**Background**

We make small household appliances and want an entry-level round robot vacuum cleaner. It is for flats with hard floors and low carpet, often with pets. Owners want to press one button, empty the dirt and forget the machine. Our works has plastics, press, die-casting, machining, finishing and electronics lines and a toolroom. Established suppliers provide motors, cells, springs, castings, textiles, rubber and fasteners.

**Goals**

- Clean up to walls and into corners, and pick up hair. Suction at the fan: 2 kPa.
- Run for 90 minutes per charge in normal cleaning, at 25 W on average. Recharge within 8 hours.
- Hold 0.2 kg of dirt in at least 0.35 litre. Emptying must not need the machine lifted or turned over.
- Pass all exhaust air through a fine-dust filter that the owner can change.
- Travel at 0.2 m/s or more and cross a 12 mm door sill.
- Stop at stairs.
- Sense furniture at a push of no more than 5 N.
- Let the owner clear hair without tools.

**Constraints**

- Body no more than 340 mm across, soft parts excepted, and 85 mm high, to pass under sofas.
- No more than 2.5 kg empty.
- It must use our existing charging dock. This has two sprung contacts, 60 mm apart, that press up from below and supply 19 V at 0.6 A. The machine parks within 5 mm of its mark. The dock sends an infrared homing signal.
- Dry indoor floors, dusty, with humid summers.
- IEC 60335-2-2 for the appliance and IEC 62133 for the cells.
- 60,000 a year, at a factory cost of 45 euros including the battery.

The designer's answer:

**What fits under a sofa**

At the limits I have 2.5 kg plus 0.2 kg of dirt, so 26.5 N on the floor. Two driven wheels on the centreline and one caster ahead let a round body turn on the spot.

For navigation I weigh a laser turret against a gyro with wheel encoders. A turret adds some 20 mm of height, and its cost would take a large share of 45 euros. The gyro wins, though the model's circuit still lacks it; the price is that its heading drifts, by an amount to be tested.

The wheels then set the height. A 65 mm tyre needs 1.5 mm of air, a 2 mm case, 1.5 mm more air, a 2 mm cover and a 3 mm top panel: 75 mm. The battery stack fits beneath that. Four 18650 cells make a pack 37.2 mm high on a deck at 12 mm, and the main board lies above it at 57 mm. The fan stands beside the pack, and the rear is left for the bin.

The bin could lift out through the top, but that needs a lid in the cover and more height. A drawer at the rear leaves the top closed and presses its seals shut as it slides in.

**Getting over the sill**

A 12 mm edge meets a 65 mm wheel 25.2 mm ahead of its axle. With 13 N on the wheel that takes 0.33 N m. A brushed 370 motor gives 12 V / 524 rad/s = 0.023 N m/A. Three spur stages give 3.8 × 4 × 4 = 60.8. Limited to 0.6 A and at 60% efficiency, that is 0.5 N m at the wheel. At 5,000 rpm the wheel turns at about 80 rpm, or 0.27 m/s. Grip is less certain: if both wheels meet the edge squarely, friction alone would have to be 25.2/20.5 = 1.2. The tyres therefore have lugs that can hook the edge.

The caster is only 18 mm across, so a 12 mm edge lies above its axle and would stop it. Two skids with their flats 4 mm above the floor lift the nose first, and the caster then has only about 5 mm to climb. The bumper's foot is at 21 mm, clear of the sill.

Each wheel hangs on a gear arm that pivots 46.5 mm ahead of the axle and swings 30 degrees, a drop of 23 mm. The motor lies on the pivot axis, so its mass hardly moves. The spring pulls with about 6.7 N at 32.4 mm above the pivot, which is 4.7 N at the tyre. That is half the wheel's load at 2.2 kg, so the body stays on its upper stop at the rated 0.1 N m. With more than about 10 N in the spring, the rated torque would lift the body. At full drop a microswitch reports a hanging wheel.

The arms and covers are acetal, because nylon would swell in humid summers and tighten the pivots and bush seats. The stepped axle is headed from wire and runs in two sintered bushes. Ball bearings would cost more and gain little at 80 rpm.

**Hair, corners and a low roller**

The mouth is 128 mm wide in a 305 mm body, which leaves some 88 mm unswept on each side. One side brush would clean only one of those strips, so I fit two. Each is 150 mm across and passes the bumper lip by nearly 8 mm at the flank and 40 mm at the corner.

The roller axis is 18 mm up, and the bristles reach 19 mm. Its 385 motor needs 6.25:1. One belt stage from a 16-tooth pulley would need 100 teeth, with a 32 mm radius, and that would hit the floor. So a 16:40 belt is followed by a 12:30 gear pair. The roller's tray is fixed and does not float. That saves parts, but leaves pickup on uneven floors less certain; to be tested on low carpet.

The guard comes off by two finger latches, and the roller then swings out. The caster is held by an O-ring and pulls out by hand. Each side brush is held by a screw; its hub must snap on and pull off by hand instead, with a grip to be found by test.

**Air**

Air rises through the mouth, lifts a rubber flap, and passes the bin, mesh and pleated filter. A duct then leads it to the fan, and it leaves through slots in both flanks. A fan inside the bin would need contacts there and be thrown about at every emptying, so it stays in the body between foam rings.

The bin's two front gaskets cover 1,870 mm². At just under 10 kPa they push back with about 18 N, and a sprung hook that rises inside the cover's skirt holds that. Firmer foam would make the drawer hard to shut.

A 48 mm impeller at 17,000 rpm has a tip speed of 43 m/s, and ρu² is 2.2 kPa. A real wheel gives perhaps 60% of that, 1.3 kPa. Reaching 2 kPa needs about 21,000 rpm and (21/17)³ = 1.9 times the power. An 18 W blower at 17,000 rpm would fall short by a third, so I take one of 18 × 1.9 = 34 W, slowed in normal cleaning to keep the whole machine to 25 W. At full speed it draws 2.4 A, and 2.8 A from a pack run down to 12 V. The small plugs bear only 2 A, so the blower has a 3 A plug like the power switch's.

**Feeling the way**

The bumper floats on two sleeves in kite-shaped windows, so a blow on the flank also pushes it back. Two sprung arms press it forward with about 2 N, rising to 2.5 N, and work the switches. From 0.27 m/s the machine cannot stop within the 4 mm stroke, so infrared pairs behind the window must slow it first. The front cliff sensors are 15.6 mm ahead of the caster's contact, which gives 57 ms at full speed.

**Making 60,000**

At this volume nearly every shell is injection moulded with 0.6 to 1 degree of draft. The chassis is PC-ABS, 3 mm thick; two slides form its exhaust slots. The top cover, wheel cases and duct are ABS, 1.6 to 2 mm. The roller's gear case is glass-filled nylon, for the motor's heat. Gears are acetal or nylon, and the motor pinions hobbed brass. The roller core and blades are extruded and sawn. Seals and flap are die-cut, pads stamped, springs coiled. Left and right share gears, arm covers, axles and bumper arms, which saves tools.

I buy motors, blower, filter, switches and a protected pack. Leads plug into the board. The pack and power switch have two 3 A contacts each way, because full load is 56 W, or 3.9 A. Run down to 3 V a cell, the pack gives 12 V, and 56 W then draws 4.7 A: the contacts bear that, but the 5 A fuse must be checked. Wheel leads flex with the arms, and the bumper lead has a slack loop.

Charge pads, cliff sensors, power switch and caster go into the chassis first. The roller unit, fan, duct, brush drives and wheels follow, then the board, bumper and cover. Eight screws from below hold the cover, so it comes off with its bonded panel. The pack has its own screwed door.

**Check**

- Size: met; 305 mm across the lip and 75.2 mm over the button, against 340 and 85 mm.
- Mass: estimated at 2.2 kg against 2.5 kg, but not summed here; to be weighed.
- Suction: not shown; at full speed the estimate just reaches 2 kPa, with no reserve. At 21,000 rpm the tip speed is 53 m/s and ρu² 3.3 kPa, and 60% of that is 2.0 kPa. It holds only if the guessed 60% does; to be measured on a sample, with a faster blower and a stronger plug if it fails. In normal cleaning the slowed blower falls short: even if it had all 25 W to itself, it would give 2.0 × (25/34)^(2/3) = 1.6 kPa. The buyer must say if that will do.
- Running time: 14.4 V × 2.6 Ah / 25 W = 1.5 h, just the target with a new pack and no reserve; to be tested. An aged pack will miss it; cells of more capacity would give a reserve. At the full load of 56 W it is 40 minutes.
- Recharge: 2.6 Ah / 0.51 A = 5.1 h plus the final taper, against 8 h; met.
- Bin: about 0.44 litre free beneath and round the filter, against 0.35; met. A full bin takes the caster's load down to about 1 N, so the controller takes 0.4 s to bring the wheels to full speed.
- Emptying: met; the bin pulls out at the rear.
- Filter: met in layout, since the case is open only through the element, which the owner frees by unclipping the mesh frame. The element has no gasket, so leakage is to be tested and a seal added if needed.
- Speed: met, 0.27 m/s against 0.2.
- Sill: torque suffices, 0.5 N m against 0.33; grip to be tested, and if the lugs slip the tread needs deeper ones.
- Stairs: to be tested.
- Bumper push: about 2.5 N from the front, which leaves 2.5 of the 5 N for friction and switches; not shown until these are measured. On a flank the slope of the windows makes it 2.5 × 2.3/2 = 2.9 N, and friction weighs more; to be tested.
- Walls and corners: the bristles reach the walls, but stop about 23 mm short of the point of a square corner, so corners are met only in part; pickup, also of hair, to be tested. Brushes of 98 mm radius would reach it, but run under the tyres: will the buyer accept the gap?
- Hair without tools: met for roller and caster, missed for the side brushes, which need a screwdriver.
- Dock: pads 60 mm apart and 14 x 12 mm, so a 5 mm error stays on them; met. With a full bin only about 1 N holds the nose down on the contacts; their force must be checked. Homing to be tested.
- Damp and dust: to be tested; first, the swelling of the nylon gears must be set against their 0.1 mm of backlash.
- Standards: to be tested.
- Volume: moulding suits 60,000 a year; line rate to be tested.
- Cost: not costed; to be priced against 45 euros before release. The gyro, brushed motors, plain bearings and shared parts serve it.

**Open points**

The model that follows still lacks two changes, which hold up its release:
- the side brushes' hubs: the shape of the catch has to be worked out, and a grip that holds when a brush snags on a rug and yet gives way to a hand
- the gyro, to be placed on the main board

design.py (build123d, millimetres) builds the pieces and their assembly, and ends with product, the parts list, where each made piece names the folder of its shop programs. Its other words: bodies: what moves as one, the first standing still; joins: how the copies of a body hold; joints: a tree, each at 0 in the pose drawn; stops: copies that meet at the end of a range; couples: gears, screws, belts and cables; followers: pushed along until they touch; rolls: how it runs on the floor; springs: their two ends; cables: drawn only; order: each copy with the way it comes from, and how far; show: about six seconds of the product at work; along: threaded on before the wire is fixed; limbs: a latch, tab or flap that bends as part of its piece; yearly: how many are made in a year; spec: the ratings, loads, sizes and flows of such a product; drives: what moves each axis; tools: tool points with their payload. Part 1 of 4:

FILE: design.py
"""Round robot vacuum cleaner. It drives toward -y; its left side is +x (side 1), its right side -x (side -1)."""

import functools
import math

from build123d import *


# Mouldings and screws
SHELL, WALL, THIN, RIB = 3, 2, 1.6, 1.2  # the chassis, covers, small housings, ribs
DRAFT, FINE = 1, 0.6  # degrees on shells, and on ribs and bosses
PLAY, TIGHT, LAND = 0.2, 0.04, 2.9  # running fit and press fit on the diameter, and the length of a seat without draft
PILOT, CLEAR, BOSS, SINK = 2.3, 3.2, 6.2, 6.4  # for 2.9 screws: pilot, through hole, boss, counterbore
PILOT_S, CLEAR_S, BOSS_S, SINK_S = 1.8, 2.4, 5, 4.7  # the same for 2.2 screws
SIDES = (1, -1)

# Body
BODY_R, HEIGHT = 148, 75
SEAM_Z = 63  # foot of the top cover's skirt
PANEL_R, PANEL_T, PANEL_GAP = 144, 3, 0.25
RIM_FILLET = 1.8
ROOF_Z = HEIGHT - PANEL_T - WALL  # underside of the top cover
RIB_Z = ROOF_Z - 3  # foot of its ribs
COVER_RINGS, COVER_SPOKES = (34, 104, 128), 16  # ribs
FLOOR_Z, FLOOR_R = 9, 137.5  # flat underside
DECK_Z = FLOOR_Z + SHELL
CURB_Z = DECK_Z + 3  # rim round the openings for wheels and roller
NOSE_R, NOSE_Z, SHOULDER_Y = 143.8, 20.9, -4  # low front rim under the bumper, and where the tall wall starts
COVER_SCREWS = [(s * x, y) for x, y in ((41, -118), (133.5, 14), (110, 74), (84, 102)) for s in SIDES]
TUBE_Z = 25  # the cover's bosses stand on the chassis here
SIDE_RIBS = [  # from, to, top
    ((74, 49), (150, 49), 22), ((74, 74), (150, 74), 22), ((74, 102), (150, 102), 22), ((84, 49), (84, 130), 21.5), ((110, 49), (110, 130), 21.5),
    ((133.5, 14), (150, 14), 22), ((17.5, -118), (41, -118), 22), ((47.9, -46.5), (89, -46.5), 14.6), ((71, -13), (89, -13), 14.6), ((71, 30.5), (89, 30.5), 14.6),
]
MIDDLE_RIBS = [((-25, -73), (-25, -83), 14.6), ((-51, -88), (-25, -83), 26), ((-25, -83), (-14, -94), 26), ((-14, -94), (-8.8, -103), 26)]
WALL_RIBS = (98.5, 125, 139.5)  # degrees from the nose
VENT_Y, VENT_PITCH, VENTS, VENT_W, VENT_Z = 28, 6, 7, 3, (28, 54)  # exhaust slots
ROCKER, ROCKER_CUT, ROCKER_DEPTH, ROCKER_TILT = (21, 15, 2), (19.2, 13), 12.5, 10  # 21 x 15 rocker switch: rim and cut-out
ROCKER_TAB, ROCKER_TAB_PITCH = (4.8, 7.5), 7
ROCKER_AT, ROCKER_Z = (-97, 61), FLOOR_Z + 5.2  # it lies in a well, where no sill can trip it
WIRE_GUIDES, WIRE_Z = [(-64, 8), (-80, 49)], 53  # for the rocker's leads: on the tray, on the chassis
SKID_X, SKID_Y, SKID_Z = 17.8, (-136, -119, -110, -102), 4  # two skids lift the nose onto a 12 mm sill before the caster meets it
KEEL_Y = (-42, -30, -24, -19.5)  # a third runs ahead of the roller guard

# Button
BUTTON_Y, BUTTON_D, BUTTON_PROUD = -69.5, 24, 0.2
RING_D = 26.6  # clear ring round the button
RING_FLANGE_D, RING_Z, RING_PEG = 32, ROOF_Z - THIN, 16.5
KEY_BOARD, KEY_BOARD_Z, KEY_SCREW_X = (48, 22), 65, 20  # button board: size, top face, screws
TACT_H, TACT_TRAVEL, BUTTON_PAD = 4.3, 0.25, (4, 1.5)  # the switch, and the rubber pad that takes up the rest of the stroke
BUTTON_PLAY, BUTTON_STROKE = 0.3, 0.8  # up to the light guide; down to the board, enough to switch when pressed at the edge
BUTTON_FOOT = RING_Z - BUTTON_PLAY - RIB
BOARD_T, KEY_LEAD_AT, KEY_LEAD_PITCH = 1.6, (9, 8), 2

# Bumper; angles count from the nose
BUMPER_R, BUMPER_Z, BUMPER_ARC, BUMPER_FILLET = 150.7, 62.4, 86.5, 1.8
BUMPER_TRAVEL, BUMPER_SWAY = 4, (2, 2.3)  # straight back; struck on a flank it goes so far aside and back
BUMPER_INNER_R, BACKING_R, BACKING_ARC = 138.5, 146, 74  # top flange and the wall behind the window
WINDOW_R, WINDOW_T, WINDOW_Z, WINDOW_ARC = 150.4, 2.4, 58.7, 76
LIP_R, LIP_Z = 152.5, (21, 32.5)
STRIP_R, STRIP_Z = 142, LIP_Z[0] + WALL  # inner edge and top of the strip's floor
BUMPER_SCREWS = (-82, -58, -20, 20, 58, 82)
TONGUE_AT, SLEEVE_D, SLEEVE_FLANGE = (109.2, -76), 5.6, 10
EYES, DOCK_EYES, EYE_Z = (-49, -28, 0, 28, 49), (-7, 7), 55  # infrared pairs, dock receivers, top of their openings
EYE_W, EYE_FIN, DOCK_SLOT = 18, (2, 140), (-1, 7)  # a pair's opening; thickness and inner radius of its fin; a receiver's opening, counted away from the nose
SENSOR_R, SENSOR_ARC, SENSOR_Z, SENSOR_LEAD = (136.5, 145.8), 61, 44.5, (139, 14)  # curved board, and where its lead is soldered
SENSOR_LEAD_PITCH = 1.8

# Drive wheels. A gear arm's own axes: x from pivot to axle, z outward from the motor's face
WHEEL_D, TYRE_W, TRACK = 65, 16, 230
AXLE_Z = WHEEL_D / 2
RIM_D, TREAD, LUGS, RIM_KEYS = 56, 1.5, 24, 8
WHEEL_TRAIN = [(0.5, 10, 38), (0.5, 12, 48), (0.6, 13, 52)]  # module, pinion, wheel
SHIFT, PINION_ADDENDUM, BACKLASH = 0.3, 0.9, 0.1  # pinions are shifted out and wheels in
SHAFTS = [sum(m * (a + b) / 2 for m, a, b in WHEEL_TRAIN[:k]) for k in range(4)]
ARM_L, ARM_X, DROP = SHAFTS[3], 91.6, 30  # pivot to axle, motor face from the middle, swing
ARM_R, ARM_WALL, ARM_DEPTH = (15.5, 18.7), 1.8, 12.6
GEAR_FOOT, FIRST_GEAR_Z, SECOND_GEAR_Z, AXLE_GEAR_Z = 2.3, (6.6, 3), (8, 11.8), (7.5, 2.6)  # flat face and rim of each wheel
ARM_SCREWS = [(-11.4, 0), (7, 12.3), (7, -12.3), (ARM_L + 20, 0)]
COLLAR_D, COLLAR_L, JOURNAL_D, PIVOT_PLAY = 28.6, 5, 8, 0.3  # the arm's two pivots
LUG_L, LUG_W, LUG_T = 33.5, 6.4, 3  # spring lug
TYRE_AT = TRACK / 2 - ARM_X  # middle of the tyre along the arm's z
AXLE_STEPS = [(3, 0.6), (4, 4.4), (5, 12.2)]  # diameter, and where it starts
AXLE_HEAD_Z, AXLE_AF, AXLE_HEAD_T = 26, 8, 2.5
WHEEL_BUSHES = [(3, 6, 4), (5, 9, 5)]
PIN_D, MOTOR_SHAFT, PINION_W, PINION_CHAMFER = 2, 2, 5, 0.3  # gear pins, motor shafts and their pinions
KNURL, KNURL_L = 0.02, 5.6  # what the knurl on each motor's shaft adds to its diameter, and its length
CAN_D, CAN_SCREW, CAN_BOSS, CAN_TABS = 24.4, 8.5, (6.4, 1.6), 3.5  # face of the 310 and 370 motors
WHEEL_CAN_L, BRUSH_CAN_L = 30.8, 18.4
TUNNEL, DOME = (88, 111.3, -65.4, 38), (103, 127.6, -42, 38)  # wheel case in plan: over the arm, over the tyre
TUNNEL_Z, DOME_Z, DOME_FILLET = AXLE_Z + ARM_R[1] + WALL, 68.5, 26
CASE_SCREWS = [(85.2, -25), (130.4, -25), (112, 40.8)]
SPRING_X, ANCHOR_Y, ANCHOR_D, WHEEL_SPRING_D = ARM_X + LUG_T / 2, 27, 3.4, 5.5
SPRING_Z = AXLE_Z + LUG_L * math.cos(math.radians(DROP / 2))
HOOK_Y = -ARM_L - LUG_L * math.sin(math.radians(DROP / 2))
DROP_SWITCH_AT, SWITCH_SEAT = (96.6, -30.2), 0.7
SWITCH, SWITCH_PITCH, SWITCH_PINS, SWITCH_HINGE, SWITCH_TRAVEL = (12.8, 6.5, 5.8), 6.5, 5.08, (-5.4, 5.3), 10.5  # 13 x 6 lever microswitch

# Caster
CASTER_Y, CASTER_D, CASTER_W, TRAIL = -118, 18, 14.4, 4.5
FORK_R, FORK_Z, WELL_Z, SOCKET_Z = 15.5, (12.5, 22.3), 28, 40
STEM_D, STEM_Z, STEM_HEAD, CASTER_PIN, CASTER_PIN_HEAD = 4, (FORK_Z[1] - 1.8, SOCKET_Z + 3), (7, 1.4), (3, 20), (5, 1)
STEM_RING, STEM_RING_Z = (3.2, 0.6), SOCKET_Z + 0.5  # an O-ring over the socket keeps the caster in; it pulls out by hand to be cleared of hair

# Side brushes. A brush drive's own axes: x from the brush to the motor, y toward the bumper
BRUSH_AT, BRUSH_HEADING, BRUSH_R = (85, -82), 225, 75  # the tips pass the bumper, and so reach a wall
BRUSH_STAGE = (0.5, 10, 50)  # twice
BRUSH_PARK = BRUSH_HEADING - 180 - 360 / BRUSH_STAGE[2]
BRUSH_C = BRUSH_STAGE[0] * (BRUSH_STAGE[1] + BRUSH_STAGE[2]) / 2
BRUSH_GEAR_Z, SPINDLE_GEAR_Z = (18.6, 21.6), (14, 18)
BRUSH_CASE_R, BRUSH_LID_Z = (15.2, 15.2, 13), 23.8
BRUSH_EARS = [(10, -18.8), (46.6, 0), (-10.5, -15.3)]
BRUSH_TOP = BRUSH_LID_Z + THIN
SPINDLE_D, SQUARE, HUB_Z, HUB_ARM, HUB_T = 7.2, 5, (SKID_Z, 9.8), 16, 4.3
TUFT_ROOT, TUFT_AT, TUFT_SLOPE = (3.2, 2), (8, HUB_Z[0] + 3), 8  # its section, where its top begins, and its slope: a free tuft ends 3 mm under the floor
COLLAR_Z = HUB_Z[1] + 0.4  # foot of the spindle's bearing
LEVER_PIVOT, LEVER_POST, LEVER_Z, LEVER_AIM = (-9, 9), 5, (26, 32), 39  # bumper arm; it bears on the bumper at LEVER_AIM
LEVER_SPRING_X, LEVER_SEAT, LEVER_SPRING_D = 10.5, (-8, 7.5), 4.5
BUMP_SWITCH_AT, LEVER_CAM, LEVER_SWING = (0.5, -1.2), (11.8, -1.6), 7.3  # the cam rests on the lever, and presses the plunger 0.55 to 0.7 wherever the bumper is struck

# Roller. Its gear case's own axes: x rearward, y up, z outward, from the roller's axis at the tray's end
ROLLER_Y, ROLLER_Z, TRAY_X = 8, 18, 70
BRISTLE_R, BLADE_R = ROLLER_Z + 1, ROLLER_Z + 0.2  # both are bent against a hard floor
CORE_D, CORE_L, CORE_SQUARE = 20, 127, 8
T_SLOT = (1.6, 3.6, 6.6, 8.4)  # neck, head, and the head's two radii
TRAY_Y, TRAY_Z, THROAT_X, SILL_Z = (-14, 31.5), 39.5, 50, 21
TRAY_SCREWS = [(-75.6, -9), (-75.6, 25), (0, -17.6), (57, 35)]
ROLLER_STAGE, ROLLER_GEAR_Z, SQUARE_L = (0.6, 12, 30), (2.2, 7.1), 5.8
PULLEY_Y = ROLLER_STAGE[0] * (ROLLER_STAGE[1] + ROLLER_STAGE[2]) / 2
BELT_PITCH, BELT_TEETH, BELT_W, BELT_Z, BELT_C = 2, 55, 4, 8.6, 25.86  # GT2
BELT_BACK, BELT_LAND, PULLEYS = 0.38, 0.25, (16, 40)  # GT2
BELT_HEADING, BELT_SET = 121, 0.3  # from the large pulley to the motor, which slides so far each way to tighten the belt
ROLLER_MOTOR_AT = (BELT_C * math.cos(math.radians(BELT_HEADING)), PULLEY_Y + BELT_C * math.sin(math.radians(BELT_HEADING)))
ROLLER_CAN = dict(d=27.7, length=37.8, shaft=2.3, boss=(10, 2), screw=8, thread=2.5, cap=5.5, tail=2.5, tabs=5)  # 385 motor
ROLLER_SHAFT_L = 12
DRIVE_DEPTH, DRIVE_BUSH, DRIVE_BUSH_Z = 14, (8, 12, 8), -4
DRIVE_SCREWS, DRIVE_LUGS = [(-17.5, 5), (17.5, 5), (1.5, 37.5)], [(-25.3, 1.6), (19.2, 24.8)]  # side cover; case to tray
IDLER, IDLER_DEPTH, BEARING = 16, 6, (3, 7, 3)  # pocket of the bearing cap, for a 683 ball bearing
CAP_DEPTH, CAP_PIP = 4.6, (3, 5.2)  # with the guard off, only a pip meets the pocket's end, so that the roller swings out freely
CAP_PLAY, FINGER, FINGER_LEAD = 0.1, (1.5, 11, 5.5), 1  # a finger of the guard stands behind the cap: thickness, width, height, and its lead-in
GUARD_Y, GUARD_Z, MOUTH = (-17.8, 34.8), 4, (64, -7, 23)
HOOK_X, HOOK_W, CATCH_Z = 57, 8, 21.5  # two hooks at the front, which let go as the guard swings down
TAB_X, TAB_Z, TAB_LEG, TAB_GAP, TAB_BARB = 65.5, (5, 24), 1.4, 2, 0.85  # two looped latches at the rear, whose tabs a finger presses forward

# Fan and duct
FAN_AT, FAN_R, FAN_Z, FAN_NECK, IMPELLER_D, BLADES = (-25, -50), (27, 31), (15.6, 42), 32, 48, 9
FAN_RING = (44, 5)  # foam: diameter and free thickness
DUCT_Z, DUCT_X, DUCT_R, GRILLE_BARS = (45.6, 61), 51.5, 22, 7
DUCT_SCREWS = [(-25, -83), (-55.5, 20), (46, 23)]  # on the chassis, and twice on the tray

# Bin
BAY_Y, BIN_Y, BIN_X, BIN_Z, BIN_WALL = 40, 42.9, 72, (12.1, 59), 2.2
BIN_OVER, BIN_LEAD = 1, 2  # it goes so far past home, for the latch to spring in; lead-in on bin and bay
KEY_X, KEY_Y, KEY_W, KEY_H = 30, (100, 120), 2, 2.5  # a rib in the bay refuses a bin that is upside down
INLET_Z, OUTLET_X, OUTLET_Z = (SILL_Z, TRAY_Z - WALL), 47.5, (48.2, 54.5)
GASKET_T, GASKET_W = 4, 4  # all air seals are closed-cell EPDM sponge, ASTM D1056 2A0, 10 kPa at 30%: the two in front push on the latch with 18 N
FLAP_T, FLAP_LAP, FLAP_SWING = 0.5, (2, 4), 60  # the flap laps the inlet by so much, and by so much above it, where it is bonded
LID_Z, LID_T, LID_GAP, SEAL_T, SEAL_W = 60, 2.5, 0.3, 1.5, 3.2  # underside of the lid, its thickness and how far it stands in; its seal
HINGE_AT, HINGE_R, HINGE_X, LUG_X, LID_SWING = (BIN_Y - 2.8, 56.5), 2.4, (53, 66), (57, 62), 105  # two ears of the lid straddle each lug of the bin
HINGE_PIN_L, HINGE_PIN_RIDGE, HINGE_PIN_GROOVE = 12, 2.1, 0.2  # grooved pin ISO 8742: its ridges grip the lug, and the ears turn on its plain ends
CLIP_W, CLIP_L, CLIP_T, CLIP_BARB, CLIP_TAB = 10, 12, 1.3, 0.8, 4  # two clips on the lid and two on the mesh frame
LID_CLIP_AT, CLIP_RECESS, CLIP_SWING = (70.9, 108), (1.75, 2.6), 5  # the lid's lie in recesses of the bin, which deepen under their catches
FILTER, FILTER_Y, FILTER_Z, PLEATS, MESH_T = (102, 42, 10), 70.6, 38.4, 24, 0.3
CASE_WALL, CASE_X, CASE_Y, CASE_Z = 1.4, 52.9, (FILTER_Y - 22.6, FILTER_Y + 22.9), (FILTER_Z - MESH_T, LID_Z)  # filter case
FRAME_X, FRAME_Z, CASE_CATCH_Z = CASE_X + 1, CASE_Z[0] - THIN, CASE_Z[0] + CLIP_L - 0.05  # frame of the mesh, and where its clips catch
CHANNEL_Y = 134.3  # floor of the latch's channel, at the rim
LATCH_X, LATCH_Y, LATCH_Z, LATCH_TRAVEL, LATCH_BITE, LATCH_RAMP = 12, (CHANNEL_Y, 144.8), (36, 56), 3, 2.2, 30
LATCH_SEAT_Z, LATCH_SPRING_D = 22, 7

# Battery, pads, cliff sensors and main board
PACK, PACK_AT = (37.2, 69, 37.2), (27.8, -63.5)  # four 18650 cells
PACK_BAY, PACK_BAY_Y, PACK_ROOF_Z, PACK_PAD = (39.8, 77.6), -60.1, 50.7, (30, 40, 2)  # the pack's lead lies in a loop behind it
DOOR_SCREWS, DOOR_LAP, DOOR_EAR = [(56, -29), (0, -86)], 1.5, 9
PACK_SOCKET, PACK_HOLE = (25.5, -25.3), (16, 6.3)  # under the main board, where a finger reaches it from the bay
PAD, PAD_AT, PAD_T, PAD_TAB, PAD_SHOULDER = (14, 12), (30, -108), 0.4, (4, 2.5), 0.8
PAD_TAB_Z = SHELL - PAD_T + math.pi / 2 * 1.5 * PAD_T + PAD_TAB[1]  # a tab before it is folded
CLIFF_R, CLIFFS = 132, [(12, 0), (-12, 180), (66, 180), (-66, 0)]  # degrees from the nose, and the turn of each module
CLIFF_CELL, CLIFF_X, CLIFF_Z, CLIFF_T = (6.6, 7.6), 4.3, 19, 1  # two wells, their distance from the middle, their rim, and the board's thickness
CLIFF_LEDGE, CLIFF_SEAT_Z = 0.6, FLOOR_Z + 1  # carries the lens in each well
CLIFF_EDGE = [(-10.4, 2), (-8, 5), (9, 5), (14.4, 2.4)]  # one half of the board
CLIFF_PEG, CLIFF_SCREW, CLIFF_LEAD_AT, CLIFF_LEAD_PITCH = (-8.4, 0), (11.6, 0), (CLIFF_X, 1.4), 1.6
BOARD_Z = 57
BOARD_OUTLINE = [(-68, -111), (68, -111), (72, -107), (72, -34), (34, -34), (34, -21.5), (17, -21.5), (17, -34), (4, -34),
                 (4, -80), (-49, -80), (-49, -60), (-72, -60), (-72, -107)]
BOARD_SCREWS = [(-51, -88), (-14, -94), (43, -89), (43, -50)]  # the last two on the battery bay
PH_PITCH, PH_DEPTH, PH_H, PLUG_OUT = 2, 7.6, 4.8, 2.2  # JST PH sockets, side entry, for the leads of up to 2 A
XH_PITCH, XH_DEPTH, XH_H, XH_UPRIGHT, XH_OUT = 2.5, 7, 6.1, 5.75, 2.8  # JST XH sockets, side and top entry, for the whole current and for the fan
POWER_SOCKET, FAN_SOCKET = (-56.8, -60, 90), (10.5, -34, 90)  # for the rocker and the fan: middle of the mouth, and the way it faces
SOCKETS = {  # ways, middle of the mouth, and the way it faces
    "roller": (2, 41, -34, 90), "button": (4, 54, -34, 90),
    "bumper": (10, 0, -111, -90), "pads": (2, -17, -111, -90), "front cliff 1": (3, 28, -111, -90), "front cliff 2": (3, -28, -111, -90),
    **{f"{name} {k + 1}": (ways, 72 * s, y, 90 - 90 * s) for k, s in enumerate(SIDES)
       for name, ways, y in (("brush", 2, -103), ("bump", 2, -96), ("side cliff", 3, -88), ("wheel", 5, -77), ("drop", 2, -67))},
}

ADD, CUT, KEEP = Mode.ADD, Mode.SUBTRACT, Mode.INTERSECT


# ---------------------------------------------------------------- profiles and features

def polar(r, angle, centre=(0, 0)):
    return centre[0] + r * math.cos(math.radians(angle)), centre[1] + r * math.sin(math.radians(angle))


def on_rim(r, angle):
    """The point at a radius, so many degrees to the left of the nose."""
    return polar(r, angle - 90)


def taper(height, angle=FINE):
    return height * math.tan(math.radians(angle))


def outline(*corners):
    """A face through (x, y) corners; a third number rounds that corner."""
    if sum(a[0] * b[1] - a[1] * b[0] for a, b in zip(corners, corners[1:] + corners[:1])) < 0:
        corners = corners[::-1]
    face = Face(Wire.make_polygon([c[:2] for c in corners]))
    for x, y, radius in (c for c in corners if len(c) > 2 and c[2]):
        face = face.fillet_2d(radius, [face.vertices().sort_by_distance((x, y, 0))[0]])
    return face


def rectangle(x0, x1, y0, y1, r=0):
    return outline((x0, y0, r), (x1, y0, r), (x1, y1, r), (x0, y1, r))


def centred(long, wide, r=0):
    return rectangle(-long / 2, long / 2, -wide / 2, wide / 2, r)


def disc(d, at=(0, 0)):
    return Face(Wire.make_circle(d / 2, Plane((*at, 0))))


def hull(*circles):
    """The face that a band round (x, y, r) circles encloses; they are listed anticlockwise."""
    turns = [math.degrees(math.atan2(b[1] - a[1], b[0] - a[0]) - math.acos((a[2] - b[2]) / math.dist(a[:2], b[:2])))
             for a, b in zip(circles, circles[1:] + circles[:1])]
    edges = []
    for k, (c, following) in enumerate(zip(circles, circles[1:] + circles[:1])):
        wrap = (turns[k] - turns[k - 1]) % 360
        edges.append(Edge.make_three_point_arc(*(polar(c[2], turns[k] - f * wrap, c) for f in (1, 0.5, 0))))
        edges.append(Edge.make_line(polar(c[2], turns[k], c), polar(following[2], turns[k], following)))
    return Face(Wire(edges))


def wedge(arc, middle=0):
    """A slice of the plan, arc degrees to each side of a direction from the nose."""
    return outline((0, 0), *(on_rim(2 * BODY_R, middle + f * arc) for f in (-1, 0, 1)))


def teeth(module, count, pinion, phase=0):
    """Involute teeth of 20 degrees. A pinion has a tooth toward +x, a wheel a gap toward -x; phase turns them."""
    shift, pressure, pitch = SHIFT if pinion else -SHIFT, math.radians(20), module * count / 2
    base, root, tip = pitch * math.cos(pressure), pitch + module * (shift - 1.25), pitch + module * (shift + (PINION_ADDENDUM if pinion else 1))
    thick = module * (math.pi / 2 + 2 * shift * math.tan(pressure)) - (0 if pinion else BACKLASH)
    involute = lambda a: math.tan(a) - a
    half = lambda r: math.degrees(thick / 2 / pitch + involute(pressure) - involute(math.acos(min(base / r, 1))))
    foot, edges = max(base, root), []
    for k in range(count):
        middle = phase + (k if pinion else k + 0.5) * 360 / count + (0 if pinion else 180)
        at = lambda r, way: polar(r, middle + way * half(r))
        for way in (-1, 1):
            edges.append(Edge.make_three_point_arc(at(foot, way), at((foot + tip) / 2, way), at(tip, way)))
            if foot > root:
                edges.append(Edge.make_line(at(root, way), at(foot, way)))
        edges += [Edge.make_line(at(tip, -1), at(tip, 1)), Edge.make_line(at(root, 1), polar(root, middle + 360 / count - half(root)))]
    return Face(Wire(edges))


def prism(plan, z0, z1, lean=0):
    """The plan stands at z0 and runs to z1; it narrows on the way by lean degrees a side, or widens if that is negative."""
    solids = []
    for face in plan.faces():
        solid = Solid.extrude(face.moved(Pos(0, 0, z0)), (0, 0, z1 - z0))
        if lean:
            sides = [f for f in solid.faces() if abs(f.normal_at().Z) < 0.5]
            solid = solid.draft(sides, Plane((0, 0, z0), z_dir=(0, 0, z1 - z0)), lean)
        solids.append(solid)
    return solids[0] if len(solids) == 1 else Compound(solids)


def along_x(section, x0, x1):
    """A (y, z) section, run from x0 to x1."""
    return Plane.YZ * prism(section, x0, x1)


def along_y(section, y0, y1, lean=0):
    """An (x, z) section, run from y0 to y1."""
    return Plane.XZ * prism(section, -y0, -y1, lean)


def turned(*corners):
    """The solid that an (r, z) profile sweeps about z. Its seam lies toward the rear."""
    return Solid.revolve(Plane.YZ * outline(*corners), 360, Axis.Z)


def pad(plan, z0, z1, lean=0):
    add(prism(plan, z0, z1, lean))


def pocket(plan, z0, z1, lean=0):
    add(prism(plan, z0, z1, lean), mode=CUT)


def boss(d, root, tip, lean=FINE, mode=ADD):
    """A round feature of diameter d at its tip, which grows toward its root."""
    add(prism(disc(d), tip, root, -lean), mode=mode)


def bore(d, mouth, end, lean=0):
    boss(d, mouth, end, lean, CUT)


def lead_in(d, mouth, way, size=0.3):
    """Chamfers the mouth of a bore that runs up (way 1) or down (way -1) from there."""
    add(turned((0, mouth), (d / 2 + size, mouth), (d / 2 - 0.1, mouth + way * (size + 0.1)), (0, mouth + way * (size + 0.1))), mode=CUT)


def seat(d, mouth, end):
    """A bore that grips or guides on a short parallel land at its end, and widens from there to a chamfered mouth."""
    way = math.copysign(1, end - mouth)
    land, flare = end - way * LAND, taper(abs(end - mouth) - LAND, DRAFT)
    add(turned((0, mouth), (d / 2 + flare + 0.3, mouth), (d / 2 + flare, mouth + way * 0.3), (d / 2, land), (d / 2, end), (0, end)), mode=CUT)


def deep_pilot(mouth, end):
    """A pilot for a 2.2 screw, formed by a tapered pin."""
    pocket(disc(PILOT_S + 0.05), mouth, end, FINE)


def wire_guide(root):
    """A fin with a notch that four wires are laid in."""
    pad(rectangle(-6, 6, -1.1, 1.1), root, WIRE_Z + 3, FINE)
    pocket(rectangle(-3.2, 3.2, -2, 2), WIRE_Z - 1.2, WIRE_Z + 3, -DRAFT)


def mirrored(piece, plane):
    with BuildPart() as other:
        add(piece)
        mirror(about=plane, mode=Mode.REPLACE)
    return other.part


def both_sides(points):
    return [(s * x, y) for x, y in points for s in SIDES]


def brush_frame(side):
    return Location((side * BRUSH_AT[0], BRUSH_AT[1], 0), (0, 0, BRUSH_HEADING if side > 0 else 180 - BRUSH_HEADING))


def on_brush_drive(side, x, y, z=0):
    """Where a point of the left brush drive lies in the product, or its twin on the right."""
    return (brush_frame(side) * Pos(x, side * y, z)).position


def arm_frame(side):
    return Plane((side * ARM_X, -ARM_L, AXLE_Z), x_dir=(0, 1, 0), z_dir=(side, 0, 0)).location


def cliff_frame(angle, turn):
    return Location((*on_rim(CLIFF_R, angle), 0), (0, 0, angle + turn))


DRIVE_FRAME = Plane((TRAY_X, ROLLER_Y, ROLLER_Z), x_dir=(0, 1, 0), z_dir=(1, 0, 0)).location


# ---------------------------------------------------------------- chassis and top

def tub(radius, inset=0):
    """The round body up to the seam, with its bevelled foot; an inset gives what lies so far inside it."""
    knee, slip = radius - 0.8, inset * math.tan(math.radians(22.5))
    top = SEAM_Z + bool(inset)
    body = turned((0, FLOOR_Z + inset), (FLOOR_R - slip, FLOOR_Z + inset), (knee - inset, FLOOR_Z + knee - FLOOR_R + slip), (radius - inset, top), (0, top))
    return body.rotate(Axis.Z, 180)


def rear_of(y):
    return prism(rectangle(-200, 200, y, 200), NOSE_Z, 0, DRAFT).fuse(prism(rectangle(-200, 200, y, 200), NOSE_Z, HEIGHT, DRAFT))


def over_nose():
    """The room over the low front rim."""
    return prism(rectangle(-200, 200, -200, SHOULDER_Y), NOSE_Z, HEIGHT, -DRAFT)


def vent_slots(side):
    slots = [rectangle(y - VENT_W / 2, y + VENT_W / 2, *VENT_Z, 1.2) for y in (VENT_Y + k * VENT_PITCH for k in range(VENTS))]
    return [along_x(slot, side * 124, side * 160) for slot in slots]


def case_plan(inset=0):
    """Tunnel and dome of the left wheel case, at its foot."""
    return [rectangle(x0 + inset, x1 - inset, y0 + inset, y1 - inset, r and r - inset) for (x0, x1, y0, y1), r in ((TUNNEL, 3), (DOME, 0))]


def tray_plan(inset=0, open_by=0):
    """The roller tray at its foot; it is open toward its gear case and toward the bin."""
    x0, x1, y0, y1, throat = -TRAY_X - WALL + inset, TRAY_X + WALL + open_by, TRAY_Y[0] + inset, TRAY_Y[1] - inset, THROAT_X + 0.3 + WALL - inset
    return outline((x0, y0), (x1, y0), (x1, y1), (throat, y1), (throat, BAY_Y + open_by), (-throat, BAY_Y + open_by), (-throat, y1), (x0, y1))


def idler_plan(more):
    return rectangle(-TRAY_X - IDLER_DEPTH - 0.2 - more, -TRAY_X + 1, ROLLER_Y - IDLER / 2 - more, ROLLER_Y + IDLER / 2 + more)


def bay_plan(more):
    x, y, (w, l) = PACK_AT[0], PACK_BAY_Y, PACK_BAY
    return rectangle(x - w / 2 - more, x + w / 2 + more, y - l / 2 - more, y + l / 2 + more, 2 + more)


def door_plan(more):
    ears = [hull((x, y, DOOR_EAR / 2 + more), (x + math.copysign(10, PACK_AT[0] - x), y, DOOR_EAR / 2 + more)) for x, y in DOOR_SCREWS]
    return (bay_plan(DOOR_LAP + more) + ears).faces()[0]


def hook_band(x, rear, near, far, wide=HOOK_W):
    """A strip at one of the guard's hooks, from near to far outside the guard's edge."""
    way = 1 if rear else -1
    return rectangle(x - wide / 2, x + wide / 2, GUARD_Y[rear] + way * near, GUARD_Y[rear] + way * far)


def rib(start, end, top, thick=RIB):
    """A rib on the floor, between two points."""
    heading = math.degrees(math.atan2(end[1] - start[1], end[0] - start[0]))
    return Location((*start, 0), (0, 0, heading)) * prism(rectangle(0, math.dist(start, end), -thick / 2, thick / 2), top, DECK_Z - 0.5, -FINE)


def skid(x, stations, thick):
    """A runner under the floor; its flat lies between the two middle stations."""
    profile = outline(*zip(stations, (FLOOR_Z, SKID_Z, SKID_Z, FLOOR_Z), (0, 3, 3, 0)))
    return along_x(profile, x - thick, x + thick) & prism(rectangle(x - thick / 2, x + thick / 2, -BODY_R, 0), FLOOR_Z, SKID_Z - 1, DRAFT)


def bin_bay():
    half = BIN_X + 0.5
    mouth = math.sqrt(BODY_R ** 2 - (half + BIN_LEAD) ** 2)
    side = [(half, BIN_Y - BIN_OVER), (half, mouth - BIN_LEAD), (half + BIN_LEAD + 1, mouth + 1), (half + BIN_LEAD + 1, BODY_R + 4)]
    return prism(outline(*side, *((-x, y) for x, y in side[::-1])), DECK_Z, SEAM_Z, -FINE)


def chassis_shell():
    with BuildPart() as shell:
        add([tub(NOSE_R), tub(BODY_R) & rear_of(SHOULDER_Y)])
        add([tub(NOSE_R, SHELL), tub(BODY_R, SHELL) & prism(rectangle(-200, 200, SHOULDER_Y + SHELL + 0.4, 200), DECK_Z, HEIGHT, -FINE), over_nose()], mode=CUT)
        # bay for the bin
        add(prism(rectangle(-BIN_X - 3, BIN_X + 3, BAY_Y - 0.3, 160), FLOOR_Z + 1, SEAM_Z, FINE) & tub(BODY_R, 1))
        add(bin_bay(), mode=CUT)
        pocket(rectangle(-HINGE_X[1] - 1, HINGE_X[1] + 1, BAY_Y - 2, BIN_Y + 2), DECK_Z, HEIGHT, -DRAFT)
        pad(hull((KEY_X, KEY_Y[0], KEY_W / 2), (KEY_X, KEY_Y[1], KEY_W / 2)), DECK_Z, DECK_Z + KEY_H, DRAFT)
        # roller opening, with the ramp that rises to the bin and the catches for the guard
        add([prism(tray_plan(), DECK_Z, CURB_Z), prism(idler_plan(WALL), DECK_Z, CURB_Z)])
        for plan in (rectangle(-TRAY_X, TRAY_X, TRAY_Y[0] + WALL, TRAY_Y[1] - WALL), idler_plan(PLAY), rectangle(TRAY_X - 1, TUNNEL[0] - 1.6, ROLLER_Y - 12.8, ROLLER_Y + 12.8)):
            pocket(plan, CURB_Z, FLOOR_Z, FINE)
        pocket(rectangle(-THROAT_X, THROAT_X, TRAY_Y[1] - 3, BAY_Y + 1), DECK_Z, CURB_Z)
        ramp = outline((TRAY_Y[1] - WALL, DECK_Z), (BAY_Y - 1.7, SILL_Z), (BAY_Y - 0.1, SILL_Z), (BAY_Y, DECK_Z))
        add(along_x(ramp, -THROAT_X, THROAT_X) & prism(rectangle(-THROAT_X, THROAT_X, 20, 50), DECK_Z, SILL_Z, FINE))
        hollow = outline((TRAY_Y[1] + 0.7, FLOOR_Z), (TRAY_Y[1] + 0.8, DECK_Z), (BAY_Y - 2.9, SILL_Z - 3.9), (BAY_Y - 1.9, SILL_Z - 3.9), (BAY_Y - 1.8, FLOOR_Z))
        add(along_x(hollow, -THROAT_X, THROAT_X) & prism(rectangle(WALL - THROAT_X, THROAT_X - WALL, 20, 50), FLOOR_Z, SILL_Z, FINE), mode=CUT)
        for s in SIDES:
            pad(hook_band(s * HOOK_X, False, 0.25, 1.95), FLOOR_Z + 1, CATCH_Z, FINE)
            pocket(hook_band(s * HOOK_X, False, -2.6, 0.25, HOOK_W + 0.6), FLOOR_Z, DECK_Z)
            pocket(hook_band(s * TAB_X, True, -2.6, TAB_GAP + TAB_LEG + 0.1, HOOK_W + 0.6), FLOOR_Z, DECK_Z)
    return shell.part


def chassis_side():
    """What stands on the left half of the floor, and again on the right"""
    with BuildPart() as side:
        for plan in case_plan():  # curb and saddles of the wheel
            pad(plan, FLOOR_Z + 1, CURB_Z)
        for plan in case_plan(WALL):
            pocket(plan, CURB_Z, FLOOR_Z, FINE)
        for x, d, top in ((TUNNEL[0] + 0.1, COLLAR_D, 24), (TUNNEL[1] - WALL - 0.1, JOURNAL_D, 30)):
            saddle = prism(rectangle(x, x + WALL, -ARM_L - d / 2, -ARM_L + d / 2), CURB_Z, top, FINE)
            add(saddle - along_x(disc(d + PIVOT_PLAY, (-ARM_L, AXLE_Z)), x - 1, x + 3))
        add([rib(*ends) & tub(BODY_R, 1) for ends in SIDE_RIBS])
        for angle in WALL_RIBS:
            add(rib(on_rim(BODY_R - 6.5, angle), on_rim(BODY_R + 5, angle), SEAM_Z - 3, 0.95) & tub(BODY_R, 1))
        for places, d, top, lean in ((COVER_SCREWS[::2], SINK + 3.2, TUBE_Z + 1, FINE), (CASE_SCREWS, SINK + 3, CURB_Z, 0), ([TONGUE_AT], 8, NOSE_Z, FINE),
                                     ([on_brush_drive(1, *ear) for ear in BRUSH_EARS], BOSS - 0.2, BRUSH_LID_Z - THIN, FINE)):
            with Locations(places):
                boss(d, DECK_Z - 0.5, top, lean)
        with Locations([cliff_frame(*cliff) for cliff in CLIFFS[::2]]):
            pad(centred(2 * CLIFF_X + CLIFF_CELL[0] + 3.6, CLIFF_CELL[1] + 2.8, 2), DECK_Z - 0.5, CLIFF_Z, FINE)
            pad(disc(BOSS_S + 0.6, CLIFF_SCREW), DECK_Z - 0.5, CLIFF_Z, FINE)
            pad(disc(1.4, CLIFF_PEG), CLIFF_Z, CLIFF_Z + CLIFF_T)
        add(skid(SKID_X, SKID_Y, THIN))
    return side.part


def chassis_side_holes():
    """The holes through the left half"""
    with BuildPart() as holes:
        pad(outline((TUNNEL[0] + WALL, -ARM_L - 2), (TUNNEL[1] - WALL, -ARM_L - 2), (TUNNEL[1] - WALL, DOME[2] + WALL), (DOME[1] - WALL, DOME[2] + WALL),
                    (DOME[1] - WALL, DOME[3] - WALL), (DOME[0] + WALL, DOME[3] - WALL), (DOME[0] + WALL, 27), (TUNNEL[0] + WALL, 27)), CURB_Z, FLOOR_Z, FINE)
        with Locations([cliff_frame(*cliff) for cliff in CLIFFS[::2]]):
            with Locations(both_sides([(CLIFF_X, 0)])):  # the black wall between the two wells keeps the emitter's light from the receiver
                pad(centred(*CLIFF_CELL, 1), CLIFF_Z, CLIFF_SEAT_Z, FINE)
                pad(centred(*(size - 2 * CLIFF_LEDGE for size in CLIFF_CELL), 0.5), CLIFF_SEAT_Z, FLOOR_Z)
            pad(disc(PILOT_S + 0.05, CLIFF_SCREW), CLIFF_Z, DECK_Z + 0.5, FINE)
        with Locations([(PAD_AT[0] + s * (PAD[0] / 2 + 0.25), PAD_AT[1]) for s in SIDES]):
            pad(rectangle(-0.65, 0.65, -PAD_TAB[0] / 2 - 0.2, PAD_TAB[0] / 2 + 0.2), FLOOR_Z, DECK_Z)
        with Locations(BRUSH_AT):
            boss(SPINDLE_D + 4.4 + PLAY, FLOOR_Z, DECK_Z, 0)
        for places, mouth in (([TONGUE_AT], NOSE_Z), ([on_brush_drive(1, *ear) for ear in BRUSH_EARS], BRUSH_LID_Z - THIN)):
            with Locations(places):
                pad(disc(PILOT + 0.05), mouth, DECK_Z, FINE)
        for places, top in ((COVER_SCREWS[::2], TUBE_Z), (CASE_SCREWS, CURB_Z)):  # sunk seats for screws from below
            with Locations(places):
                boss(SINK, FLOOR_Z, top - WALL)
                boss(CLEAR, top - WALL, top, 0)
        with Locations(COVER_SCREWS[::2]):  # funnels for the cover's bosses
            boss(BOSS + PLAY, TUBE_Z + 1, TUBE_Z, 20)
        add(vent_slots(1))
    return holes.part


def chassis_middle():
    """Battery bay, wells for caster and rocker, fan seat and posts, and the hollows in them"""
    posts = ((DUCT_SCREWS[:1], DUCT_Z[0]), (BOARD_SCREWS[:2], BOARD_Z))
    well, pack_end = (ROCKER[0] + 3, ROCKER[1] + 3), PACK_AT[1] + PACK[1] / 2 + 0.2
    pack_stops = [prism(rectangle(PACK_AT[0] + s * (PACK[0] / 2 - 2.5), PACK_AT[0] + s * PACK[0], pack_end, pack_end + 1.9), PACK_ROOF_Z, DECK_Z, FINE) for s in SIDES]
    with BuildPart() as raised:
        add([prism(door_plan(THIN + PLAY), DECK_Z, DECK_Z + WALL), prism(bay_plan(WALL), DECK_Z, PACK_ROOF_Z + WALL, DRAFT)])
        with Locations((0, CASTER_Y)):
            boss(2 * (FORK_R + 0.9 + WALL), DECK_Z, WELL_Z + WALL, DRAFT)
            boss(9, WELL_Z + WALL, SOCKET_Z)
        with Locations(ROCKER_AT):
            pad(centred(well[0] + 2 * WALL, well[1] + 2 * WALL, 3 + WALL), DECK_Z, ROCKER_Z + THIN, DRAFT)
        with Locations(WIRE_GUIDES[1]):
            wire_guide(DECK_Z)
        with Locations(FAN_AT):  # two ribs clock the fan by its nozzle
            pad(disc(FAN_RING[0] + 3.4) - disc(FAN_RING[0] + 0.6), DECK_Z, CURB_Z)
            pad(rectangle(-21, -11, FAN_R[1] + 0.1, FAN_R[1] + 1.5), DECK_Z, FAN_Z[0] + 6, FINE)
            pad(rectangle(-FAN_R[0] - 1.5, -FAN_R[0] - 0.1, 20, 26), DECK_Z, FAN_Z[0] + 6, FINE)
        for places, d, root, top in ((DOOR_SCREWS, BOSS, DECK_Z + 1, 21), (TRAY_SCREWS, BOSS, DECK_Z, CURB_Z), (BOARD_SCREWS[2:], BOSS_S + 0.6, PACK_ROOF_Z + WALL, BOARD_Z),
                                     *((places, BOSS_S + 0.6, DECK_Z, top) for places, top in posts)):
            with Locations(places):
                boss(d, root, top)
        add([*(rib(*ends) for ends in MIDDLE_RIBS), skid(0, KEEL_Y, 3.8)])
    with BuildPart() as hollows:
        add([prism(door_plan(PLAY), FLOOR_Z, DECK_Z), prism(bay_plan(0), DECK_Z, PACK_ROOF_Z, DRAFT) - pack_stops])
        with Locations(PACK_SOCKET):
            pad(centred(*PACK_HOLE, 0.5), PACK_ROOF_Z, PACK_ROOF_Z + WALL)
        with Locations(ROCKER_AT):
            pad(centred(*well, 3), FLOOR_Z, ROCKER_Z, DRAFT)
            pad(centred(ROCKER_CUT[0] + 0.2, ROCKER_CUT[1]), ROCKER_Z, ROCKER_Z + THIN)
        with Locations((0, CASTER_Y)):
            boss(2 * (FORK_R + 0.9), FLOOR_Z, WELL_Z, DRAFT)
            boss(STEM_D + PLAY / 2, WELL_Z, SOCKET_Z - 2)  # the stem's bore is narrowest at its top
            boss(STEM_D + PLAY / 2, SOCKET_Z - 2, SOCKET_Z, 0)
            boss(STEM_D + PLAY, WELL_Z, WELL_Z + 0.6, 35)
        for places, d, mouth, end in ((DOOR_SCREWS, PILOT, DECK_Z, 21), (TRAY_SCREWS, PILOT_S, CURB_Z, FLOOR_Z), (BOARD_SCREWS[2:], PILOT_S, BOARD_Z, PACK_ROOF_Z + 0.9)):
            with Locations(places):
                boss(d, mouth, end, 0)
        for places, top in posts:  # cored from below
            with Locations(places):
                boss(PILOT_S, top, top - 7, 0)
                boss(2.8, FLOOR_Z, top - 8.5)
    return raised.part, hollows.part


def make_chassis():
    side, holes, (raised, hollows) = chassis_side(), chassis_side_holes(), chassis_middle()
    with BuildPart() as chassis:
        add(chassis_shell())
        add([side, side.mirror(Plane.YZ)])
        add(raised)
        add([holes, holes.mirror(Plane.YZ), hollows], mode=CUT)
    return chassis.part


def make_top_cover():
    recess, inner = HEIGHT - PANEL_T, BODY_R - WALL
    with BuildPart() as ribs:
        for r in COVER_RINGS + (69,):
            pad(disc(2 * r + RIB) - disc(2 * r - RIB), ROOF_Z, RIB_Z, FINE)
        with PolarLocations(0, COVER_SPOKES, start_angle=180 / COVER_SPOKES):
            pad(rectangle(COVER_RINGS[0], inner + 1, -RIB / 2, RIB / 2), ROOF_Z, RIB_Z, FINE)
        for s in SIDES:  # room for the wheel cases and their springs
            pocket(rectangle(s * TUNNEL[0], s * (DOME[1] + 3), TUNNEL[2], TUNNEL[3]), ROOF_Z, RIB_Z, -DRAFT)
        pocket(rectangle(-KEY_BOARD[0] / 2 - 2, KEY_BOARD[0] / 2 + 2, BUTTON_Y - 19, BUTTON_Y + 19), ROOF_Z, RIB_Z, -DRAFT)
        for s in SIDES:  # guides over the bin, and over the walls of its bay
            for x, thick in ((40, 1.3), (BIN_X + 1.8, 1.4)):
                add(prism(rectangle(s * x - thick / 2, s * x + thick / 2, BAY_Y, 150), ROOF_Z, SEAM_Z, FINE) & prism(disc(2 * inner + 2), SEAM_Z, ROOF_Z))
    with BuildPart() as cover:
        add(turned((0, ROOF_Z), (0, recess), (PANEL_R + PANEL_GAP, recess), (PANEL_R + PANEL_GAP + 0.05, HEIGHT, 0.3), (BODY_R - 0.2, HEIGHT, RIM_FILLET),
                   (BODY_R, SEAM_Z), (inner, SEAM_Z), (inner - 0.15, ROOF_Z, 1)))
        pad(rectangle(-8, 8, LATCH_Y[1], inner + 0.5), ROOF_Z, SEAM_Z, FINE)  # catch for the bin's latch
        with Locations(COVER_SCREWS):
            boss(BOSS, ROOF_Z, TUBE_Z)
            bore(PILOT, TUBE_Z, TUBE_Z + 9)
        with Locations(both_sides([(KEY_SCREW_X, BUTTON_Y)])):
            boss(BOSS_S, ROOF_Z, KEY_BOARD_Z)
            bore(PILOT_S, KEY_BOARD_Z, ROOF_Z + 0.5)
        with Locations(both_sides([(SPRING_X, ANCHOR_Y)])):  # keep the wheel springs' hooks on their posts
            boss(ANCHOR_D + 1, ROOF_Z, DOME_Z + 0.3, 0)
        with Locations((0, BUTTON_Y)):
            bore(RING_D + 2.5 * PLAY, ROOF_Z, recess)
        with Locations((0, BUTTON_Y + RING_PEG)):  # clocks the light guide
            boss(2, ROOF_Z, RING_Z, 0)
        add(ribs.part)
        with Locations(COVER_SCREWS):  # the bosses are cored from above, under the panel
            bore(3.4, recess, TUBE_Z + 10.5, FINE)
    return cover.part


def make_top_panel():
    with BuildPart() as panel:
        add(turned((0, 0), (PANEL_R, 0), (PANEL_R, PANEL_T, 0.5), (0, PANEL_T)))
        with Locations((0, BUTTON_Y)):
            bore(RING_D + 2 * PLAY, 0, PANEL_T)
    return panel.part


def make_light_guide():
    inner = BUTTON_D / 2 + 1.5 * PLAY
    with BuildPart() as guide:
        add(turned((inner - 0.1, RING_Z), (RING_FLANGE_D / 2, RING_Z), (RING_FLANGE_D / 2, ROOF_Z), (RING_D / 2 + 0.07, ROOF_Z), (RING_D / 2 - 0.02, HEIGHT, 0.3), (inner, HEIGHT)))
        with Locations(both_sides([polar(RING_FLANGE_D / 2 - 1.4, a) for a in (-25, 25)])):  # feet that stand on the board
            boss(2.3, RING_Z, KEY_BOARD_Z, DRAFT)
        with Locations((0, RING_PEG)):
            boss(4.6, RING_Z, ROOF_Z, 0)
            bore(2.1, RING_Z, ROOF_Z)
    return guide.part


def make_button():
    r, top, foot = BUTTON_D / 2, HEIGHT + BUTTON_PROUD, BUTTON_FOOT
    with BuildPart() as button:
        add(turned((0, top), (r - 0.08, top, 0.8), (r + 0.06, foot + RIB), (r + 0.95, foot + RIB), (r + 1, foot), (r - 1.25, foot), (r - 1.4, top - THIN, 0.5), (0, top - THIN)))
        pad(disc(14.3) - disc(11.4), top - THIN, KEY_BOARD_Z + BUTTON_STROKE, DRAFT)  # stops on the board, and so spares the switch
        boss(BUTTON_PAD[0], top - THIN, KEY_BOARD_Z + TACT_H + BUTTON_PAD[1], DRAFT)  # carries the pad
    return button.part


def make_button_pad():
    d, high = BUTTON_PAD
    with BuildPart() as foot:
        add(turned((0, 0), (d / 2, 0), (0.85 * d / 2, -high), (0, -high)))
    return foot.part


def make_button_board():
    with BuildPart() as board:
        with BuildSketch():
            RectangleRounded(*KEY_BOARD, 2)
            with Locations(both_sides([(KEY_SCREW_X, 0)])):
                Circle(CLEAR_S / 2, mode=CUT)
        extrude(amount=BOARD_T)
    return board.part

# ---------------------------------------------------------------- bumper

def make_bumper():
    under, foot = BUMPER_Z - WALL, STRIP_Z + 0.3
    slope, end_slope = taper(under - foot), taper(under - LIP_Z[1])
    with BuildPart() as bumper:
        add(turned((BUMPER_INNER_R, under), (BUMPER_INNER_R, BUMPER_Z), (BUMPER_R, BUMPER_Z, BUMPER_FILLET), (BUMPER_R, under)))
        add(prism(wedge(BUMPER_ARC), under, BUMPER_Z), mode=KEEP)
        add(turned((BUMPER_R - 1.15, under), (BUMPER_R, under), (BUMPER_R, WINDOW_Z + 0.1), (BUMPER_R - 1.15, WINDOW_Z + 0.1)) & prism(wedge(BUMPER_ARC - 1), under, WINDOW_Z))
        # solid ends beside the window
        end = turned((BUMPER_R - 2.2, under), (BUMPER_R, under), (BUMPER_R - end_slope, LIP_Z[1] + 0.05), (BUMPER_R - 2.2 + end_slope, LIP_Z[1] + 0.05))
        for s in SIDES:
            add(end & prism(wedge((BUMPER_ARC - WINDOW_ARC) / 2, s * (BUMPER_ARC + WINDOW_ARC) / 2), under, LIP_Z[1], FINE))
        # wall behind the window, open at each eye
        backing = turned((BACKING_R, under), (BACKING_R + 1.9, under), (BACKING_R + 1.9 - slope, foot), (BACKING_R + slope, foot)) & prism(wedge(BACKING_ARC), under, foot, FINE)
        openings = [(a, -EYE_W / 2, EYE_W / 2) for a in EYES] + [(a, *(math.copysign(1, a) * x for x in DOCK_SLOT)) for a in DOCK_EYES]  # each dock receiver sees only its own side
        add(backing - [prism(rectangle(x0, x1, -160, -140), foot, EYE_Z, DRAFT).rotate(Axis.Z, a) for a, x0, x1 in openings])
        with Locations([Rot(0, 0, angle) for angle in EYES]):  # a fin from the board to the window parts each emitter from its receiver
            pad(rectangle(-EYE_FIN[0] / 2, EYE_FIN[0] / 2, WINDOW_T - WINDOW_R - 0.2, -EYE_FIN[1]), under, SENSOR_Z + BOARD_T + 0.05, FINE)
        for angle in BUMPER_SCREWS:
            tip = SENSOR_Z + (BOARD_T if abs(angle) < SENSOR_ARC else 0)
            with Locations(Rot(0, 0, angle)):
                pad(rectangle(-0.7, 0.7, -(BACKING_R + 1 if abs(angle) < BACKING_ARC else BUMPER_R - 1), -STRIP_R), under, tip + 1, FINE)
            with Locations(on_rim(STRIP_R, angle)):
                boss(BOSS_S, under, tip)
                deep_pilot(tip, under - 2.5)
    return bumper.part


def make_bumper_window():
    slope, inner = taper(WINDOW_Z - STRIP_Z), WINDOW_R - WINDOW_T
    tongue, top = BUMPER_R - 1.25, BUMPER_Z - WALL - 0.1
    with BuildPart() as window:
        add(turned((inner, STRIP_Z), (WINDOW_R, STRIP_Z), (WINDOW_R - slope, WINDOW_Z), (tongue, WINDOW_Z), (tongue, top), (inner + slope, top)))
        add(prism(wedge(WINDOW_ARC - 0.04), STRIP_Z, top, FINE), mode=KEEP)
    return window.part


def make_bumper_strip():
    (foot, top), inner = LIP_Z, WINDOW_R + 0.1
    (x, y), (aside, back), r = TONGUE_AT, BUMPER_SWAY, SLEEVE_D / 2 + 0.02
    with BuildPart() as strip:
        add(turned((STRIP_R, foot), (LIP_R - 1.4, foot), (LIP_R, foot + 1.4), (LIP_R - 0.15, top, 1.3), (inner + 0.15, top), (inner, STRIP_Z), (STRIP_R, STRIP_Z)))
        add(prism(wedge(BUMPER_ARC), foot, top, FINE), mode=KEEP)
        for s in SIDES:  # tongues with a kite-shaped window: its point centres the bumper and takes up an error of pitch, and its flanks turn a glancing blow into a stroke
            home, right, far, left = (s * x, y), (s * x - aside, y - back), (s * x, y - BUMPER_TRAVEL), (s * x + aside, y - back)
            tongue = hull(*((*at, r + WALL) for at in (home, right, (right[0], y - 30), (left[0], y - 30), left))) & disc(2 * STRIP_R + 4)
            pad(tongue.faces()[0] - hull(*((*at, r) for at in (home, right, far, left))), foot, STRIP_Z)
        with Locations([on_rim(STRIP_R, angle) for angle in BUMPER_SCREWS]):
            boss(7.3, foot + 1.4, SENSOR_Z)
            boss(7.3 + 2 * taper(SENSOR_Z - foot - 1.4), foot, foot + 1.4, 0)
            bore(SINK_S, foot, SENSOR_Z - WALL, FINE)
            bore(CLEAR_S, SENSOR_Z - WALL, SENSOR_Z)
    return strip.part


def make_bumper_sleeve():
    inner, r, high = CLEAR / 2 - 0.05, SLEEVE_D / 2, STRIP_Z + PLAY - NOSE_Z
    with BuildPart() as sleeve:
        add(turned((inner, 0), (r - 0.3, 0), (r, 0.3), (r, high), (SLEEVE_FLANGE / 2, high), (SLEEVE_FLANGE / 2, high + RIB), (inner, high + RIB)))
    return sleeve.part


def make_sensor_board():
    with BuildPart() as board:
        with BuildSketch():
            Circle(SENSOR_R[1])
            Circle(SENSOR_R[0], mode=CUT)
            add(wedge(SENSOR_ARC), mode=KEEP)
            with Locations([on_rim(STRIP_R, angle) for angle in BUMPER_SCREWS[1:-1]]):
                Circle(CLEAR_S / 2, mode=CUT)
            with Locations(both_sides([TONGUE_AT])):  # lets the sleeves pass
                Circle(SLEEVE_FLANGE / 2 + 0.5, mode=CUT)
        extrude(amount=BOARD_T)
    return board.part


def make_bumper_arm():
    """About its pivot and its middle plane, so that it serves both sides."""
    half = (LEVER_Z[1] - LEVER_Z[0]) / 2
    frame = (brush_frame(1) * Pos(LEVER_PIVOT)).inverse()
    tip = (frame * Pos(on_rim(BACKING_R + taper(BUMPER_Z - WALL - LEVER_Z[0] - half) - 2, LEVER_AIM))).position
    elbow, spring = (LEVER_SPRING_X + 3.5 - LEVER_PIVOT[0], 0), LEVER_SPRING_X - LEVER_PIVOT[0]
    beam = LEVER_PIVOT[1] - LEVER_SEAT[1]
    with BuildPart() as arm:
        with BuildSketch() as plan:
            Circle(LEVER_POST / 2 + 1.7)
            add(hull((0, 0, beam), (*elbow, beam)))
            add(hull((*elbow, beam), (tip.X, tip.Y, 2)))
            with Locations(LEVER_CAM):
                Circle(1.4)
        for way in SIDES:
            pad(plan.sketch, 0, way * half, FINE)
        add(along_y(disc(LEVER_SPRING_D - 1.4, (spring, 0)), 0, -beam - 3))  # peg in the spring
        bore(LEVER_POST + PLAY, -half, half)
        for way in SIDES:
            lead_in(LEVER_POST + PLAY, way * half, -way)
    return arm.part


# ---------------------------------------------------------------- wheel modules

def wheel_case_body(inset=0):
    tunnel, dome = case_plan(inset)
    dome = prism(dome, CURB_Z, DOME_Z - inset, DRAFT)
    dome = dome.fillet(DOME_FILLET - inset, dome.edges().group_by(Axis.Z)[-1].filter_by(Axis.X))
    return dome.fuse(prism(tunnel, CURB_Z, TUNNEL_Z - inset, DRAFT))


def pivot_notches():
    """The case straddles each journal of the gear arm and its saddle."""
    notches = []
    for x0, x1, d in ((TUNNEL[0] - 1, TUNNEL[0] + 3, COLLAR_D), (TUNNEL[1] - 3, TUNNEL[1] + 1, JOURNAL_D)):
        r = (d + PIVOT_PLAY) / 2
        notches.append(along_x(hull((-ARM_L, AXLE_Z, r), (-ARM_L, 0, r + taper(AXLE_Z, DRAFT))), x0, x1))
    return notches


def switch_seat(face):
    """A 13 x 6 microswitch lies on a peg and takes one screw; the screw's play in its hole sets the trip point."""
    z, r, screw = face + SWITCH_SEAT, 0.95, (SWITCH_PITCH / 2, 0)
    pad(centred(SWITCH_PITCH + 4.4, 4.4), face, z)
    add(Pos(-SWITCH_PITCH / 2, 0) * turned((0, z), (r, z), (r, z + LAND), (r - 0.3, z + 5), (0, z + 5)))
    pad(disc(4, screw), face, z - 4)
    pocket(disc(1.35, screw), z, z - 4)


@functools.cache
def make_wheel_case_left():
    swing = math.radians(DROP / 2)
    stop = (TUNNEL_Z - AXLE_Z) * math.tan(swing) + LUG_W / 2 / math.cos(swing)
    with BuildPart() as case:
        add(wheel_case_body())
        with Locations(CASE_SCREWS):
            boss(BOSS, CURB_Z, CURB_Z + 10)
        add(wheel_case_body(WALL), mode=CUT)
        add(pivot_notches(), mode=CUT)
        with Locations(CASE_SCREWS):
            bore(PILOT, CURB_Z, CURB_Z + 8.5)
        pocket(rectangle(ARM_X - 0.7, ARM_X + LUG_T + 0.7, HOOK_Y - LUG_W / 2 - 0.6, stop - ARM_L), TUNNEL_Z - WALL, TUNNEL_Z)  # its rear end stops the lug
        with Locations((SPRING_X, ANCHOR_Y)):
            boss(ANCHOR_D, TUNNEL_Z, DOME_Z)
            pad(rectangle(-0.7, 0.7, -5, 5), TUNNEL_Z, SPRING_Z - WHEEL_SPRING_D / 2 - 0.4, FINE)
        with Locations(DROP_SWITCH_AT):
            switch_seat(TUNNEL_Z)
    return case.part


def make_wheel_case_right():
    return mirrored(make_wheel_case_left(), Plane.YZ)


def arm_plan(inset=0):
    return hull((0, 0, ARM_R[0] - inset), (ARM_L, 0, ARM_R[1] - inset))


@functools.cache
def make_gear_arm_left():
    hook, (_, bush_d, bush_l) = polar(LUG_L, 90 + DROP / 2), WHEEL_BUSHES[0]
    with BuildPart() as arm:
        pad(arm_plan(), 0, ARM_DEPTH, FINE)
        pad(hull((0, 0, LUG_W / 2), (*hook, LUG_W / 2)), 0, LUG_T)
        pocket(arm_plan(ARM_WALL), ARM_DEPTH, ARM_WALL, FINE)
        boss(2 * ARM_R[0] - 0.2, 0, -0.9, 0)
        boss(COLLAR_D - 0.15, -0.9, -COLLAR_L, DRAFT)
        bore(CAN_D + 0.4, -COLLAR_L, 0, DRAFT)
        with Locations(ARM_SCREWS):
            pad(disc(BOSS_S + 0.2), 0, ARM_DEPTH, FINE)
            deep_pilot(ARM_DEPTH, ARM_WALL)
        bore(CAN_BOSS[0] + 0.1, 0, ARM_WALL)
        with Locations((0, CAN_SCREW), (0, -CAN_SCREW)):
            bore(2.2, 0, ARM_WALL)
        with Locations([(x, 0) for x in SHAFTS[1:3]]):
            boss(4.6, ARM_WALL, GEAR_FOOT - 0.1, 0)
            bore(PIN_D - TIGHT, 0, GEAR_FOOT)
        with Locations((SHAFTS[2], 0)):  # this cap and the collar keep the pins in
            boss(4.6, 0, -0.6, 0)
        with Locations((ARM_L, 0)):
            boss(bush_d + 3.4, ARM_WALL, PLAY + bush_l)
            boss(bush_d + 3.4, 0, -0.6, 0)
            seat(bush_d - TIGHT, PLAY + bush_l, PLAY)
        with Locations(hook):
            bore(2.6, 0, LUG_T)
    return arm.part


def make_gear_arm_right():
    return mirrored(make_gear_arm_left(), Plane.XZ)
